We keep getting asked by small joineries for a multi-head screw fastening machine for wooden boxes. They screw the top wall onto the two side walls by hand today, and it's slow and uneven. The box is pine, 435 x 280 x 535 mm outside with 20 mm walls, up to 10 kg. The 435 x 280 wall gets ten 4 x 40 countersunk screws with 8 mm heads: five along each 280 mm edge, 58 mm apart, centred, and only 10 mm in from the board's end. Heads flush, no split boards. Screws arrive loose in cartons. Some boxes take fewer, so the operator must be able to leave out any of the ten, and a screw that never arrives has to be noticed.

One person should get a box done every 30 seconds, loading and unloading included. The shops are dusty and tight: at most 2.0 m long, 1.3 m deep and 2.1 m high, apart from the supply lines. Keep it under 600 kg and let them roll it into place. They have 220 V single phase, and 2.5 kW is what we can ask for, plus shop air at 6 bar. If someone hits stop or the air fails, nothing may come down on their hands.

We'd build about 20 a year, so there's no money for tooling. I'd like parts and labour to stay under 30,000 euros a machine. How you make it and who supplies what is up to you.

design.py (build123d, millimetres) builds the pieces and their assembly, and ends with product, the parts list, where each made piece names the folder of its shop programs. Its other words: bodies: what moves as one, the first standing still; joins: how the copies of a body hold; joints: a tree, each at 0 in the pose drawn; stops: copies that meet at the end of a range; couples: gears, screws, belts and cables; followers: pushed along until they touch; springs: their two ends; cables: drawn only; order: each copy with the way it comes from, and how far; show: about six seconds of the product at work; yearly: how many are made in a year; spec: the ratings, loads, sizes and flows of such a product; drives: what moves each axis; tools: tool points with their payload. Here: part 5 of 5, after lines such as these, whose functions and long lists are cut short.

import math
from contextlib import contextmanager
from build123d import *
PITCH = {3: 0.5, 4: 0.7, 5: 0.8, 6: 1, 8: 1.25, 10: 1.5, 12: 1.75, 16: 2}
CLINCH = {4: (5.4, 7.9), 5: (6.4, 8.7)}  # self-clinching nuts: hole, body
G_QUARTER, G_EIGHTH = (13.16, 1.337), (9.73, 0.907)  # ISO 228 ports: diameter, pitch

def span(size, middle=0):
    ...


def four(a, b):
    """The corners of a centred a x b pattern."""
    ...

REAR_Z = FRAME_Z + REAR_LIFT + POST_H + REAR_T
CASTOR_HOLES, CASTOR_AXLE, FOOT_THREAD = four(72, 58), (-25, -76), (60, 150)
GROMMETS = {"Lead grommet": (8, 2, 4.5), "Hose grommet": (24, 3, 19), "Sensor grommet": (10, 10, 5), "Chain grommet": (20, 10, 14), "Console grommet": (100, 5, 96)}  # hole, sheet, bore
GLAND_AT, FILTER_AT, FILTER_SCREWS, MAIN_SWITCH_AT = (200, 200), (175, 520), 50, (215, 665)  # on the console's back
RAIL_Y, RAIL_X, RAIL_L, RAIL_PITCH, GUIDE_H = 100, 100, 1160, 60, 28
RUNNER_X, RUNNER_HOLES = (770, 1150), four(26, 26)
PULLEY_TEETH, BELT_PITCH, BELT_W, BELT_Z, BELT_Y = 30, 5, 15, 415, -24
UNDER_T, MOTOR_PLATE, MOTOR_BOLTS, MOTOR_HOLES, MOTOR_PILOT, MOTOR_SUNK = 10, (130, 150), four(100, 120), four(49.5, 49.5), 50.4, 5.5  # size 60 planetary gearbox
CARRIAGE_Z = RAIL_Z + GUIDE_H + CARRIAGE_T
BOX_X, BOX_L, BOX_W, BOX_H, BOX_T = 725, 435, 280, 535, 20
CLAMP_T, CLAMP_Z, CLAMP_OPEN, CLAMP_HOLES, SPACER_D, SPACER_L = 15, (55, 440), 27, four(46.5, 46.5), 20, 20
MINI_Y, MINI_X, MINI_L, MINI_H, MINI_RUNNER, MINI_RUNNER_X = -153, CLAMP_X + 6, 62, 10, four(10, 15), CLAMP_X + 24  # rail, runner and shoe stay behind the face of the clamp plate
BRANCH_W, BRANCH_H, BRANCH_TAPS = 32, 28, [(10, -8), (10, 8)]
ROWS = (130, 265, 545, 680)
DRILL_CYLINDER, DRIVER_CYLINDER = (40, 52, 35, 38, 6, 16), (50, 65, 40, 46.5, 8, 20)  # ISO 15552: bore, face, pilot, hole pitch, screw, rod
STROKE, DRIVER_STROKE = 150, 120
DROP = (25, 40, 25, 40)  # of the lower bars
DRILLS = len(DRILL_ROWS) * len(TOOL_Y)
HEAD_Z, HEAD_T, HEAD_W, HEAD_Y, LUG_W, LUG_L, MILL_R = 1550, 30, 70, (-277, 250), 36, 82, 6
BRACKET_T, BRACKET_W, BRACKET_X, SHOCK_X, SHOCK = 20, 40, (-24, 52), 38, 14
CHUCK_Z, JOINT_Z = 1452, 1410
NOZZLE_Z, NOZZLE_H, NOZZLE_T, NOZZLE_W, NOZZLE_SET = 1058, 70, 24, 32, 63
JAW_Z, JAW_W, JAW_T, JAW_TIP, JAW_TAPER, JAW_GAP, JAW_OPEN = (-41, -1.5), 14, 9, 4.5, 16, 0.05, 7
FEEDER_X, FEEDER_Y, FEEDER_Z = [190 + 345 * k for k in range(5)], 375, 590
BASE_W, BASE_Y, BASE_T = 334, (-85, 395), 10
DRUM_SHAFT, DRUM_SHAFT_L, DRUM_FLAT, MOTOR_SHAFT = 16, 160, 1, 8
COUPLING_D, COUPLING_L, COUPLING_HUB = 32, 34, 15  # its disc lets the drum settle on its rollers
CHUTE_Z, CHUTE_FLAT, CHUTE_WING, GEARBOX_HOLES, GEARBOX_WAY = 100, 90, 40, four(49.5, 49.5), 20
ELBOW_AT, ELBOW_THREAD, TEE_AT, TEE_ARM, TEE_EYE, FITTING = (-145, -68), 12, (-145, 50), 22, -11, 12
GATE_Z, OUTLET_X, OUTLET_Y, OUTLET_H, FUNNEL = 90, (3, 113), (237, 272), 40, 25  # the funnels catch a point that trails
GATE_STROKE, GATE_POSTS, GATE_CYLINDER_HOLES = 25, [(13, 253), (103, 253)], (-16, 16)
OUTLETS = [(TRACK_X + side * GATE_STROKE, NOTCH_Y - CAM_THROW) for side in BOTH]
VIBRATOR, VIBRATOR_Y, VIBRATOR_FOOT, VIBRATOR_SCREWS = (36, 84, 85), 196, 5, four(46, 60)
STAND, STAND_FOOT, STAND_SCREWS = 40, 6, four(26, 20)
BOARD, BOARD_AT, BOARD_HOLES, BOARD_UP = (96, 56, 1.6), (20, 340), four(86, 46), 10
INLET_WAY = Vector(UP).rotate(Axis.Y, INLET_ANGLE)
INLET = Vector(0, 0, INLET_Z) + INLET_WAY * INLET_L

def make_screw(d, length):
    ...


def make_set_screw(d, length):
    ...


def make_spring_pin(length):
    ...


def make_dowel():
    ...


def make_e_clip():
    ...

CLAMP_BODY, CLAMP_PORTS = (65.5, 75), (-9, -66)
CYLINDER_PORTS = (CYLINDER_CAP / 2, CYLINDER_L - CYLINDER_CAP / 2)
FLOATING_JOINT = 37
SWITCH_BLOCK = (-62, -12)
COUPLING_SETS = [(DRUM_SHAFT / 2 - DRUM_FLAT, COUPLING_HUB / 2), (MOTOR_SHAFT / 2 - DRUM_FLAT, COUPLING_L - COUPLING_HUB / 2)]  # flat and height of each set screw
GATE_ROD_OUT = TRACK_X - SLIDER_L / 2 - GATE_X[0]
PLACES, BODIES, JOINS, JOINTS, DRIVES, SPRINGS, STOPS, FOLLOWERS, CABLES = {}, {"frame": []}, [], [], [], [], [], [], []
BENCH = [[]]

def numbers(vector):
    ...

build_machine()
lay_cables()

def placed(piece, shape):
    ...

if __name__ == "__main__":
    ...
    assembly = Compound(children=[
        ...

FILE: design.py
        *placed("Screw M4x20", make_screw(4, 20)),  # Screw M4x20
        *placed("Screw M4x30", make_screw(4, 30)),  # Screw M4x30
        *placed("Screw M4x35", make_screw(4, 35)),  # Screw M4x35
        *placed("Screw M4x50", make_screw(4, 50)),  # Screw M4x50
        *placed("Screw M5x10", make_screw(5, 10)),  # Screw M5x10
        *placed("Screw M5x12", make_screw(5, 12)),  # Screw M5x12
        *placed("Screw M5x16", make_screw(5, 16)),  # Screw M5x16
        *placed("Screw M5x20", make_screw(5, 20)),  # Screw M5x20
        *placed("Screw M5x40", make_screw(5, 40)),  # Screw M5x40
        *placed("Screw M5x45", make_screw(5, 45)),  # Screw M5x45
        *placed("Screw M5x100", make_screw(5, 100)),  # Screw M5x100
        *placed("Screw M6x16", make_screw(6, 16)),  # Screw M6x16
        *placed("Screw M6x20", make_screw(6, 20)),  # Screw M6x20
        *placed("Screw M6x25", make_screw(6, 25)),  # Screw M6x25
        *placed("Screw M6x30", make_screw(6, 30)),  # Screw M6x30
        *placed("Screw M6x45", make_screw(6, 45)),  # Screw M6x45
        *placed("Screw M8x12", make_screw(8, 12)),  # Screw M8x12
        *placed("Screw M8x16", make_screw(8, 16)),  # Screw M8x16
        *placed("Screw M8x20", make_screw(8, 20)),  # Screw M8x20
        *placed("Screw M8x35", make_screw(8, 35)),  # Screw M8x35
        *placed("Screw M8x45", make_screw(8, 45)),  # Screw M8x45
        *placed("Screw M8x50", make_screw(8, 50)),  # Screw M8x50
        *placed("Screw M10x40", make_screw(10, 40)),  # Screw M10x40
        *placed("Set screw M3x3", make_set_screw(3, 3)),  # Set screw M3x3
        *placed("Set screw M4x4", make_set_screw(4, 4)),  # Set screw M4x4
        *placed("Set screw M4x8", make_set_screw(4, 8)),  # Set screw M4x8
        *placed("Set screw M5x6", make_set_screw(5, 6)),  # Set screw M5x6
        *placed("Set screw M6x6", make_set_screw(6, 6)),  # Set screw M6x6
        *placed("Set screw M8x16", make_set_screw(8, 16)),  # Set screw M8x16
        *placed("Spring pin 3x12", make_spring_pin(12)),  # Spring pin 3x12
        *placed("Spring pin 3x24", make_spring_pin(24)),  # Spring pin 3x24
        *placed("Dowel 4x12", make_dowel()),  # Dowel 4x12
        *placed("E-clip 12", make_e_clip()),  # E-clip 12
    ])


def thread(d, start, end, pitch=None, male=False):
    return {"male": male, "d": d, "pitch": pitch or PITCH[d], "from": numbers(start), "to": numbers(end)}


def stud(d, z0, z1, pitch=None):
    return thread(d, (0, 0, z0), (0, 0, z1), pitch, True)


def cap_threads(cylinder):
    _, face, _, pitch, size, _ = cylinder
    return [*[thread(size, (x, y, 0), (x, y, 16)) for x, y in four(pitch, pitch)],
            *[thread(G_QUARTER[0], (0, face / 2, z), (0, face / 2 - 10, z), G_QUARTER[1]) for z in CYLINDER_PORTS]]


def made(material, finish, *names):
    return {name: {"folder": name.lower().replace(" ", "_"), "material": material, "finish": finish} for name in names}


def bought(name, material, finish, grams, *threads, **more):
    return {"bought": name, "material": material, "finish": finish, "grams": grams, **({"threads": list(threads)} if threads else {}), **more}


PAINT, BRIGHT = "#e4e6e0 paint", "aluminium"
FOOT = "levelling foot M16 x 90, base 100, with rubber sole"
LEG = "levelling foot M8 x 160, base 50"
CASTOR = "swivel castor, top plate 92 x 78, 75 x 30 nylon, 200 kg"
LOCK = "flush swing-handle cabinet lock 29 x 92 with clamp and cam"
RAIL = "profile rail 15, 1160 long, with two standard carriages, 11.4 kN"
MINI = "profile rail and carriage miniature 9, 62 long, 1.86 kN"
MOTOR = "closed-loop NEMA 24 stepper motor 3 N m, 48 V 5 A, with encoder and 5 : 1 planetary gearbox, keyed shaft 14"
CHAIN = "drag chain 16 x 26, radius 55, 42 links of 20, with both end brackets"
CHECK = "adjustable hydraulic feed check M14 x 1.5, stroke 25, set to 10 mm/s, with 25 N return spring and lock nut"
ISOLATOR = "lockable two-pole main switch 220 V 20 A for a 22 hole, with clip-on contact block"
CLAMP = "compact air cylinder 50 x 30, inside thread M10"
CYLINDER = "profile air cylinder 40 x 150, magnetic piston, two reed switches, 754 N at 6 bar"
LARGE_CYLINDER = "profile air cylinder 50 x 150, rod end M12 x 1.25 to order, magnetic piston, two reed switches, 1178 N at 6 bar"
DRIVER = "electric screwdriver, brushless motor 36 V 100 W, planetary gears, clutch 1.5 to 3.9 N m, shut-off sensor, 900 rpm"
DRILL = "straight air drill, vane motor with planetary gears, 2800 rpm, chuck 6"
SCREEN_NAME = "7 inch touch screen 24 V 6 W with panel clamp"
DRUM_MOTOR = "gear motor 60 x 60, 24 V 10 W, 15 rpm, 2.5 N m"
GATE = "three-position air cylinder, bores 12 and 16, strokes 25 + 25, rod M4, with three push-in fittings"
TO_DRILLS, TO_DRIVERS = ROWS[0] - BOX_X - BOX_T / 2, ROWS[1] - BOX_X - BOX_T / 2
FLOWS = [{"of": "air", "in": numbers(Vector(origin) + Vector(start)), "out": numbers(Vector(origin) + Vector(end)), "bore": 5} for origin, start, end in (  # the draught that carries a screw
    ((FEEDER_X[0], FEEDER_Y, FEEDER_Z), (*OUTLETS[1], GATE_Z + OUTLET_H - 5), (*OUTLETS[1], GATE_Z - 20)),
    ((ROWS[1], 0, NOZZLE_Z), INLET + INLET_WAY * 20, (0, 0, JAW_Z[0] + 2)))]
every = lambda name, count, value: {f"{name} {k + 1}": value for k in range(count)}

product = {
    "name": "Multi-head screw fastening machine",
    "yearly": 20,
    "pieces": {
        **made("mild steel S235", PAINT, "Post", "Long rail", "Cross rail", "Rear long rail", "Rear cross rail", "Post plug", "Foot pad", "End panel", "Rear top",
               "Gear tray", "Console tray", "Door stop", "Front door", "End door", "Rear door", "Rear end door"),
        **made("steel DC01", PAINT, "Floor", "Rear floor", "Back wall", "Console front", "Console back", "Console left", "Console right", "Console cover"),
        **made("steel DC01", "black paint", "Left slot cover", "Right slot cover"),
        **made("mild steel S235", "chrome", "Deck"),
        **made("mild steel S235", "zinc steel", "Motor plate", "Idler plate", "Idler spacer", "Fixed jaw", "Sensor flag"),
        **made("aluminium 6061-T6", BRIGHT, "Console cleat", "Carriage plate", "Carriage rib", "Clamp upright", "Clamp plate", "Rod spacer", "Clamp shoe", "Foot block", "Back stop",
               "Belt clamp", "Belt shoe", "End stop", "Socket", "Top plate", "Left drill head", "Left driver head", "Right drill head", "Right driver head", "Clamp strip",
               "Front guide plate", "Rear guide plate", "Front nozzle plate", "Rear nozzle plate",
               "Drill guide", "Nozzle bar", "Buffer bracket", "Spindle guide", "Feeder base", "Ring plate", "Track stand", "Outlet block", "Escapement block", "Escapement cover"),
        **made("aluminium 6061-T6", "#1b1b1d anodised", "Stop collar"),
        **made("aluminium 6061-T6", PAINT, "Feeder panel"),
        **made("free-cutting steel 11SMnPb30", "zinc steel", "Idler pin", "Spring seat", "Drum shaft"),
        **made("hardened shaft steel", "chrome", "Column"),
        **made("steel C45", "chrome", "Hanger rod"),
        **made("steel C45", "nickel", "Drive shaft", "Bit holder", "Nozzle"),
        **made("tool steel O1", "steel", "Jaw"),
        **made("spring steel", "steel", "Return spring", "Float spring"),
        **made("stainless steel 304", "stainless steel", "Sensor bracket", "Feed tube", "Hopper", "Chute", "Track blade", "Wiper"),
        **made("phenolic laminate", "#b8500f plastic", "Apron"),
        **made("acetal (POM)", "#e6e8d2 plastic", "Drum"),
        **made("acrylic", "clear", "Lid"),
        **made("brass C360", "brass", "Slider"),
        **made("FR4", "green plastic", "Feeder board"),
        **{name: {"bought": "ISO4762 " + name.split()[1], "finish": "blackened steel"} for name in PLACES if name.startswith("Screw ")},
        **{name: {"bought": "ISO4026 " + name.split()[2], "finish": "blackened steel"} for name in PLACES if name.startswith("Set screw ")},
        **{name: {"bought": "ISO4032 " + name.split()[1]} for name in PLACES if name.startswith("Nut ")},
        **{f"Spring pin 3x{length}": bought(f"slotted spring pin ISO 8752 3 x {length}, heavy duty, 6.32 kN", "spring steel", "oiled spring steel", grams, flexible=True) for length, grams in ((12, 0.4), (24, 0.8))},
        "Lock nut M4": {"bought": "ISO10511 M4"},
        "Lock nut M16": {"bought": "ISO4035 M16"},
        "Lock nut M12": {"bought": "ISO4035 M12x1.25"},
        "Washer M6": {"bought": "ISO7089 M6"},
        "E-clip 12": {"bought": "DIN6799 12"},
        "Dowel 4x12": bought("hardened dowel pin 4 m6 x 12, steel, ISO 8734", "bearing steel", "ground steel", 1.18),
        **{f"Clinch nut M{d}": {"bought": f"CLINCH M{d}"} for d in CLINCH},
        "Bearing inner ring": {"bought": "BEARING 6900"},
        "Bearing outer ring": {"bought": "BEARING 6900"},
        **{f"Panel nut M{d}": bought(f"panel nut M{d} x {pitch}", "brass", "nickel", 5, thread(d, (0, 0, 0), (0, 0, 4), pitch)) for d, pitch in ((16, 1), (19, 1), (22, 1.5))},
        "Gauge nut": bought("panel nut M40 x 1.5", "brass", "nickel", 15, thread(40, (0, 0, 0), (0, 0, 4), 1.5)),
        "Pivot washer": bought("nylon washer 5.3 x 12 x 2", "nylon", "white plastic", 0.2),
        "Levelling foot": bought(FOOT, "steel", "chrome", 520, stud(16, *FOOT_THREAD)),
        "Foot sole": bought(FOOT, "rubber", "#b5502a rubber", 40),
        "Feeder leg": bought(LEG, "steel", "zinc steel", 60, stud(8, 30, FEEDER_Z - REAR_Z)),
        "Leg base": bought(LEG, "nylon", "black plastic", 25),
        "Castor fork": bought(CASTOR, "steel", "black paint", 450),
        "Castor wheel": bought(CASTOR, "nylon", "black plastic", 140),
        "Lock case": bought(LOCK, "zinc", "zinc steel", 110),
        "Lock clamp": bought(LOCK, "steel", "zinc steel", 25),
        "Lock cam": bought(LOCK, "steel", "zinc steel", 45),
        "Shuttle rail": bought(RAIL, "bearing steel", "ground steel", 1680),
        "Runner": bought(RAIL, "bearing steel", "ground steel", 180, *[thread(4, (x, y, GUIDE_H), (x, y, GUIDE_H - 6)) for x, y in RUNNER_HOLES]),
        "Clamp rail": bought(MINI, "stainless steel", "ground steel", 24),
        "Clamp runner": bought(MINI, "stainless steel", "#2e6b4f plastic", 16, *[thread(3, (x, y, MINI_H), (x, y, MINI_H - 4)) for x, y in MINI_RUNNER]),
        "Shuttle motor": bought(MOTOR, "steel", "black paint", 2400, *[thread(5, (x, y, 0), (x, y, -10)) for x, y in MOTOR_HOLES]),
        "Motor shaft": bought(MOTOR, "steel", "ground steel", 90),
        "Drive pulley": bought("timing pulley HTD 5M, 30 teeth, 15 mm belt, bore 14, keyway, one set screw", "aluminium", BRIGHT, 95, thread(5, (0, 7, -4), (0, 16.5, -4))),
        "Idler pulley": bought("idler pulley HTD 5M, 30 teeth, 15 mm belt, bearing seat 22", "aluminium", BRIGHT, 70),
        "Belt": bought("timing belt HTD 5M, 15 wide, endless, 2270 long, polyurethane with steel cords", "rubber", "#e8e8e2 rubber", 140, flexible=True),
        "Rubber buffer": bought("rubber buffer 20 x 15 with stud M6", "rubber", "black rubber", 12, stud(6, 0, -10)),
        "Shuttle sensor": bought("inductive proximity sensor 17 x 17, 24 V, 8 mm", "ABS", "#e6c619 plastic", 30),
        "Chain fixed end": bought(CHAIN, "nylon", "black plastic", 30),
        "Chain moving end": bought(CHAIN, "nylon", "black plastic", 30),
        "Branch block": bought("twin push-in branch block, two lines with one inlet and two outlets, 6 mm tube", "aluminium", "black paint", 120,
                               *[thread(4, (x, y, BRANCH_H / 2), (x, y, BRANCH_H / 2 - 9)) for x, y in BRANCH_TAPS]),
        "Reed switch": bought("cylinder reed switch 24 V, with its clamp screw", "ABS", "black plastic", 4),
        "Clamp cylinder": bought(CLAMP, "aluminium", BRIGHT, 630, *[thread(8, (x, y, 0), (x, y, -18)) for x, y in CLAMP_HOLES],
                                 *[thread(G_EIGHTH[0], (0, CLAMP_BODY[0] / 2, z), (0, CLAMP_BODY[0] / 2 - 7, z), G_EIGHTH[1]) for z in CLAMP_PORTS]),
        "Clamp rod": bought(CLAMP, "stainless steel", "chrome", 130, thread(10, (0, 0, 8 + CLAMP_OPEN), (0, 0, CLAMP_OPEN - 10))),
        "Cylinder caps": bought(CYLINDER, "aluminium", "#3c3d42 paint", 380, *cap_threads(DRILL_CYLINDER)),
        "Large cylinder caps": bought(LARGE_CYLINDER, "aluminium", "#3c3d42 paint", 590, *cap_threads(DRIVER_CYLINDER)),
        "Large cylinder barrel": bought(LARGE_CYLINDER, "aluminium", "#e9e9ea paint", 580),
        "Large cylinder rod": bought(LARGE_CYLINDER, "steel", "chrome", 690, stud(12, -30, -54, 1.25)),
        "Cylinder barrel": bought(CYLINDER, "aluminium", "#e9e9ea paint", 470),
        "Cylinder rod": bought(CYLINDER, "steel", "chrome", 445, stud(12, -30, -54, 1.25)),
        "Floating joint": bought("floating joint M12 x 1.25 with stud M12", "steel", "blackened steel", 160, stud(12, 0, -22), thread(12, (0, 0, FLOATING_JOINT), (0, 0, FLOATING_JOINT - 18), 1.25)),
        "Flow control": bought("meter-out flow control elbow G1/4, 6 mm tube", "brass", "nickel", 30, stud(G_QUARTER[0], 0, -6, G_QUARTER[1])),
        "Check valve": bought("meter-out flow control elbow with pilot check valve and bleed button, G1/4, 6 mm tube", "brass", "nickel", 35, stud(G_QUARTER[0], 0, -6, G_QUARTER[1])),
        "Small flow control": bought("meter-out flow control elbow G1/8, 6 mm tube", "brass", "#4f74d0 plastic", 22, stud(G_EIGHTH[0], 0, -6, G_EIGHTH[1])),
        "Push in fitting": bought("straight push-in fitting M5, 4 mm tube", "brass", "#4f74d0 plastic", 5, stud(5, 0, -4)),
        "Hose union": bought("straight union for 12 mm tube, with a clamp ring at each end, bore 9", "PBT", "#d9dcd8 plastic", 14),
        "Air elbow": bought("push-in bulkhead elbow M12, 6 mm tube", "brass", "#4f74d0 plastic", 25, stud(ELBOW_THREAD, 0, -BASE_T)),
        "Air tee": bought("push-in tee with fixing eye, 6 mm tube", "PBT", "#4f74d0 plastic", 10),
        "Screw sensor": bought("inductive ring sensor 24 V for a 12 mm hose, with clip", "PBT", "black plastic", 12),
        "Head bush": bought("oil-free plain bush 25 x 35 x 65, oval flange, PTFE lined, with wipers", "steel", "ground steel", 300),
        "Bar bush": bought("linear ball bush 25 x 40 x 59, oval flange, with wipers", "bearing steel", "ground steel", 300),
        "Plain bar bush": bought("oil-free plain bush 25 x 40 x 59, oval flange, PTFE lined, with wipers", "steel", "ground steel", 400),  # bears the moment of the offset feed check
        "Rod bush": bought("wrapped plain bush 16 x 18 x 15, PTFE lined", "bronze", "bronze", 6),
        "Spindle bush": bought("sintered bronze bush 15 x 19 x 16", "sintered bronze", "bronze", 11),
        "Nozzle bush": bought("drill bush DIN 179 A 5.1 x 8 x 12, hardened", "steel", "ground steel", 2.8),
        "Drill bush": bought("long guide bush 8 x 12 x 40, hardened", "steel", "ground steel", 19),
        "Feed check": bought(CHECK, "steel", "blackened steel", 110, stud(SHOCK, 0, -105, 1.5)),
        "Check plunger": bought(CHECK, "steel", "chrome", 10),
        "Driver body": bought(DRIVER, "ABS", "#1d1d20 plastic", 620),
        "Driver cap": bought(DRIVER, "ABS", "#f0541e plastic", 160),
        "Driver plug": bought(DRIVER, "PVC", "black plastic", 30),
        "Driver chuck": bought(DRIVER, "steel", "steel", 50, thread(4, (0, 7.5, CHUCK_Z - HEAD_Z + 10), (0, 3.2, CHUCK_Z - HEAD_Z + 10))),
        "Universal joint": bought("universal joint 14, hexagon shank 6.35, bore 8, 5 N m", "steel", "nickel", 40),
        "Set collar": bought("set collar 8 x 20 x 10, tapped M4", "steel", "nickel", 20, thread(4, (10, 0, 5), (4, 0, 5))),
        "Bit": bought("screwdriver bit, cross No. 2, 5 x 150, hexagon shank 6.35, hardened", "tool steel", "steel", 26),
        "Jaw ring": bought("elastic ring 16 x 3, stretched", "rubber NBR", "black rubber", 0.5),
        "Drill body": bought(DRILL, "aluminium", "#26262b paint", 560),
        "Drill chuck": bought(DRILL, "steel", "steel", 110),
        "Box": bought("pine box frame 435 x 280 x 535, the workpiece", "pine", "pine", 5200, prop=True),
        "Supply 24 V": bought("enclosed power supply 220 V to 24 V 350 W, 14.6 A, with fixing lugs", "aluminium", BRIGHT, 760),
        "Supply 36 V": bought("enclosed peak-load power supply 220 V to 36 V 1000 W, 28 A, 70 A for 5 s, with fixing lugs", "aluminium", BRIGHT, 1500),
        "Supply 48 V": bought("enclosed power supply 220 V to 48 V 600 W, 12.5 A, with fixing lugs", "aluminium", BRIGHT, 1000),
        "Driver controller": bought("screwdriver controller, five channels, 36 V 15 A peak each", "aluminium", "black paint", 1100),
        "Stepper drive": bought("closed-loop stepper drive 48 V 8 A", "aluminium", "black paint", 580),
        "PLC": bought("PLC 24 V 10 W, 24 inputs, 16 transistor outputs, pulse output", "ABS", "light grey plastic", 550),
        "PLC extension": bought("PLC extension 24 V 4 W, 32 inputs, 32 transistor outputs", "ABS", "light grey plastic", 350),
        "Terminal strip": bought("terminal strip, 15 three-tier ways, 20 A, with earth terminals and seven 2 A fuses", "nylon", "grey plastic", 320),
        "Safety relay": bought("two-channel safety relay 24 V 2 W, manual reset, with instant contacts and contacts delayed by 0.5 s", "ABS", "#e6c619 plastic", 200),
        "Contactor": bought("contactor 220 V 18 A, coil 24 V", "ABS", "grey plastic", 380),
        "Breaker": bought("two-pole residual-current circuit breaker 220 V 16 A", "ABS", "white plastic", 220),
        "Valve manifold": bought("valve manifold, six 5/2 solenoid valves 24 V 3 W, two of them with five push-in outlets, with sensor junction", "aluminium", BRIGHT, 1900),
        "Air distributor": bought("air distributor block, push-in ports 16 at both ends, six outlets 6", "aluminium", BRIGHT, 460),
        "Filter regulator": bought("filter regulator G1/2 with gauge and dump valve 24 V 3 W", "aluminium", "grey paint", 750, *[thread(5, (x, 0, 0), (x, 12, 0)) for x in span(FILTER_SCREWS)]),
        "Touch screen": bought(SCREEN_NAME, "ABS", "#2a7de1 plastic", 520),
        "Screen glass": bought(SCREEN_NAME, "glass", "#3f4358 plastic", 60),
        "Screen clamp": bought(SCREEN_NAME, "ABS", "black plastic", 30),
        "Stop button": bought("emergency stop mushroom button 22, head 40, 2 NC", "ABS", "#d8303c plastic", 55, stud(22, 0, -14, 1.5)),
        "Start button": bought("flush push button 22, 1 NO, 24 V", "ABS", "#4f9a80 plastic", 40, stud(22, 0, -14, 1.5)),
        "Power button": bought("square lit latching push switch 16, 48 V 3 A", "ABS", "#3fa43a plastic", 12, stud(16, 0, -16, 1)),
        "Spindle button": bought("stainless latching push switch 19, 24 V", "stainless steel", "stainless steel", 22, stud(19, 0, -14, 1)),
        **{name: bought(f"rubber grommet {bore} x {hole} x {sheet}", "rubber", "black rubber", 2) for name, (hole, sheet, bore) in GROMMETS.items()},
        "Edge trim": bought("rubber edge trim for 3 mm sheet, 350 long", "rubber", "black rubber", 8),
        **{f"{hand} cable entry": bought("membrane cable entry plate 110 x 70, 15 ways", "rubber", "black rubber", 55) for hand in ("Left", "Right")},
        "Earth lug": bought("crimp ring terminal M4 with toothed lock washer eye", "copper", "tin", 1),
        "Cable gland": bought("cable gland M22 x 1.5 for a 10 mm cord", "nylon", "black plastic", 15, stud(22, 0, -12, 1.5)),
        "Main switch": bought(ISOLATOR, "ABS", "#d8303c plastic", 70, stud(22, 0, SWITCH_BLOCK[1], 1.5)),
        "Switch block": bought(ISOLATOR, "ABS", "grey plastic", 100),
        "Drum motor": bought(DRUM_MOTOR, "steel", "black paint", 750, *[thread(4, (x, y, 0), (x, y, -10)) for x, y in GEARBOX_HOLES]),
        "Drum motor shaft": bought(DRUM_MOTOR, "steel", "ground steel", 18),

        "Drum coupling": bought("flexible disc coupling 32 x 34, bores 8 and 16, 6 N m", "aluminium", BRIGHT, 55, *[thread(5, (COUPLING_D / 2, 0, z), (flat + DRUM_FLAT, 0, z)) for flat, z in COUPLING_SETS]),
        "Roller": bought("stud track roller 19 x 11, short stud M8 x 9", "bearing steel", "steel", 30, stud(8, 0, -9)),
        "Vibrator": bought("linear vibratory feeder on leaf springs, 24 V 6 W, with built-in driver", "steel", "black paint", 1100,
                           *[thread(4, (x, y, VIBRATOR[2]), (x, y, VIBRATOR[2] - 10)) for x, y in STAND_SCREWS]),
        "Gate cylinder": bought(GATE, "aluminium", BRIGHT, 180),
        "Gate rod": bought(GATE, "stainless steel", "chrome", 25, stud(4, GATE_ROD_OUT, GATE_ROD_OUT + 8)),
        "Solenoid valve": bought("solenoid valve 5/2, 24 V 3 W, with push-in ports, twin inlet and silencers", "aluminium", BRIGHT, 130),
        "Blow valve": bought("solenoid valve 2/2, 24 V 3 W, with twin push-in ports at inlet and outlet", "aluminium", BRIGHT, 120),
        "Clamp regulator": bought("miniature air regulator 0.5 to 2 bar, with gauge and push-in ports", "aluminium", "grey paint", 110),
        "Converter": bought("isolated converter module 48 V to 24 V DC 30 W, with fuse", "steel", "#c9bb62 plastic", 220),
        "Gauge": bought("panel pressure gauge 40, 10 bar", "steel", "stainless steel", 70, stud(40, 0, -20, 1.5)),
        "Feeder socket": bought("circular connector 16, 8 poles, 48 V 5 A, with plug", "zinc", "black plastic", 35, stud(16, 0, -16, 1)),
        "Speed knob": bought("panel motor speed control 24 V 2 A with knob", "ABS", "black plastic", 30, stud(16, 0, -16, 1)),
        "Escapement post": bought("male-female hexagon spacer M5 x 90, 10 across", "steel", "zinc steel", 60, stud(5, 0, -8), thread(5, (0, 0, GATE_Z), (0, 0, GATE_Z - 12))),
        "Board post": bought("male-female hexagon spacer M3 x 10", "brass", "brass", 2, stud(3, 0, -4.8), thread(3, (0, 0, BOARD_UP), (0, 0, BOARD_UP - 7.2))),
    },
    "bodies": BODIES,
    "joins": JOINS,  # all screws of the spindles, pulleys, belt clamp and feeders also get threadlocker
    "joints": JOINTS,
    "stops": STOPS,
    "couples": [
        {"follows": "drive pulley", "drive": "shuttle", "ratio": -360 / (PULLEY_TEETH * BELT_PITCH), "between": ["Drive pulley-1", "Belt clamp-1"], "belt": "Belt-1"},  # it is the pulley that drives the shuttle
        {"follows": "idler", "drive": "drive pulley", "between": ["Idler pulley-1", "Drive pulley-1"], "belt": "Belt-1"},
    ],
    "followers": FOLLOWERS,
    "springs": SPRINGS,
    "drives": DRIVES,
    "tools": [{"on": "Carriage plate-1", "at": [BOX_X + BOX_L / 2, 0, CARRIAGE_Z + BOX_H / 2], "payload_kg": 10}],
    # Supply: 220 V 16 A by cord and gland to the terminal strip, and by the main switch to the breaker. Earth goes from the strip to the console, both cabinets, the supplies and the feeders.
    # 24 V 14.6 A, always on, by two fuses: the safety relay with contactor and dump valve; PLC, extension, screen, sensors and valves.
    # 36 V 2 x 28 A (70 A peak), behind the contactor: two five-channel controllers, each driver (2.8 A running, 13.7 A at 3.9 N m) on its own 7 mm cable with its shut-off signal.
    # 48 V 12.5 A, behind the contactor: stepper drive, shuttle motor (5 A) and its encoder on two cables.
    # The same rail, by five fuses: five open feeders (0.6 A each), each by socket, switch and a 24 V 1.25 A converter to its board, which switches
    # drum motor (through the speed control) with vibrator, left valve, right valve and blow valve on four PLC lines in the same cable.
    # The stop button's two contacts drop the safety relay, which at once drops the dump valve and has the PLC stop the drivers and brake the shuttle,
    # and after 0.5 s drops the contactor; a pilot check valve on the rod side holds each head up.
    # PLC inputs: start, power and ten spindle buttons, the safety relay, two shuttle sensors, the clamp's reed switch; eight reed switches and ten screw sensors through the manifold's junction.
    # Air: 6 bar by the filter regulator to the distributor, and on to the manifold (four heads, two rows of five drills), the clamp's regulator and valve, and the feeders.
    "cables": CABLES,
    "order": BENCH[0],
    "show": [
        {"move": {"shuttle": TO_DRILLS, **every("drum", 5, 90)}, "seconds": 2},
        {"move": {"head 1": STROKE - DROP[0], "head 3": STROKE - DROP[2], **every("drill", DRILLS, 720), **every("drum", 5, 130), **every("escapement", 5, -GATE_STROKE)}, "seconds": 0.85},
        {"move": {"head 1": STROKE, "head 3": STROKE, **every("drill", DRILLS, 2880), **every("drum", 5, 240), **every("escapement", 5, 0)}, "seconds": 2.5},
        {"move": {"head 1": 0, "head 3": 0, **every("drum", 5, 285), **every("escapement", 5, GATE_STROKE)}, "seconds": 1},
        {"move": {"shuttle": TO_DRIVERS, **every("escapement", 5, 0)}, "seconds": 0.5},
        {"move": {"head 2": DRIVER_STROKE, **every("driver", 5, 1080)}, "seconds": 1},  # the rows drive in turn, to spare the supply
        {"move": {"head 2": 0}, "seconds": 0.8},
        {"move": {"head 4": DRIVER_STROKE, **every("driver", 10, 1080)}, "seconds": 1},
        {"move": {"head 4": 0}, "seconds": 0.8},
        {"move": {"shuttle": 0, **every("drum", 5, 360)}, "seconds": 1.6},
        {"move": {"clamp": CLAMP_OPEN}, "seconds": 0.4},
    ],
    "spec": {"grams": 455000, "volts": 220, "watts": 2500, "flows": FLOWS},
}
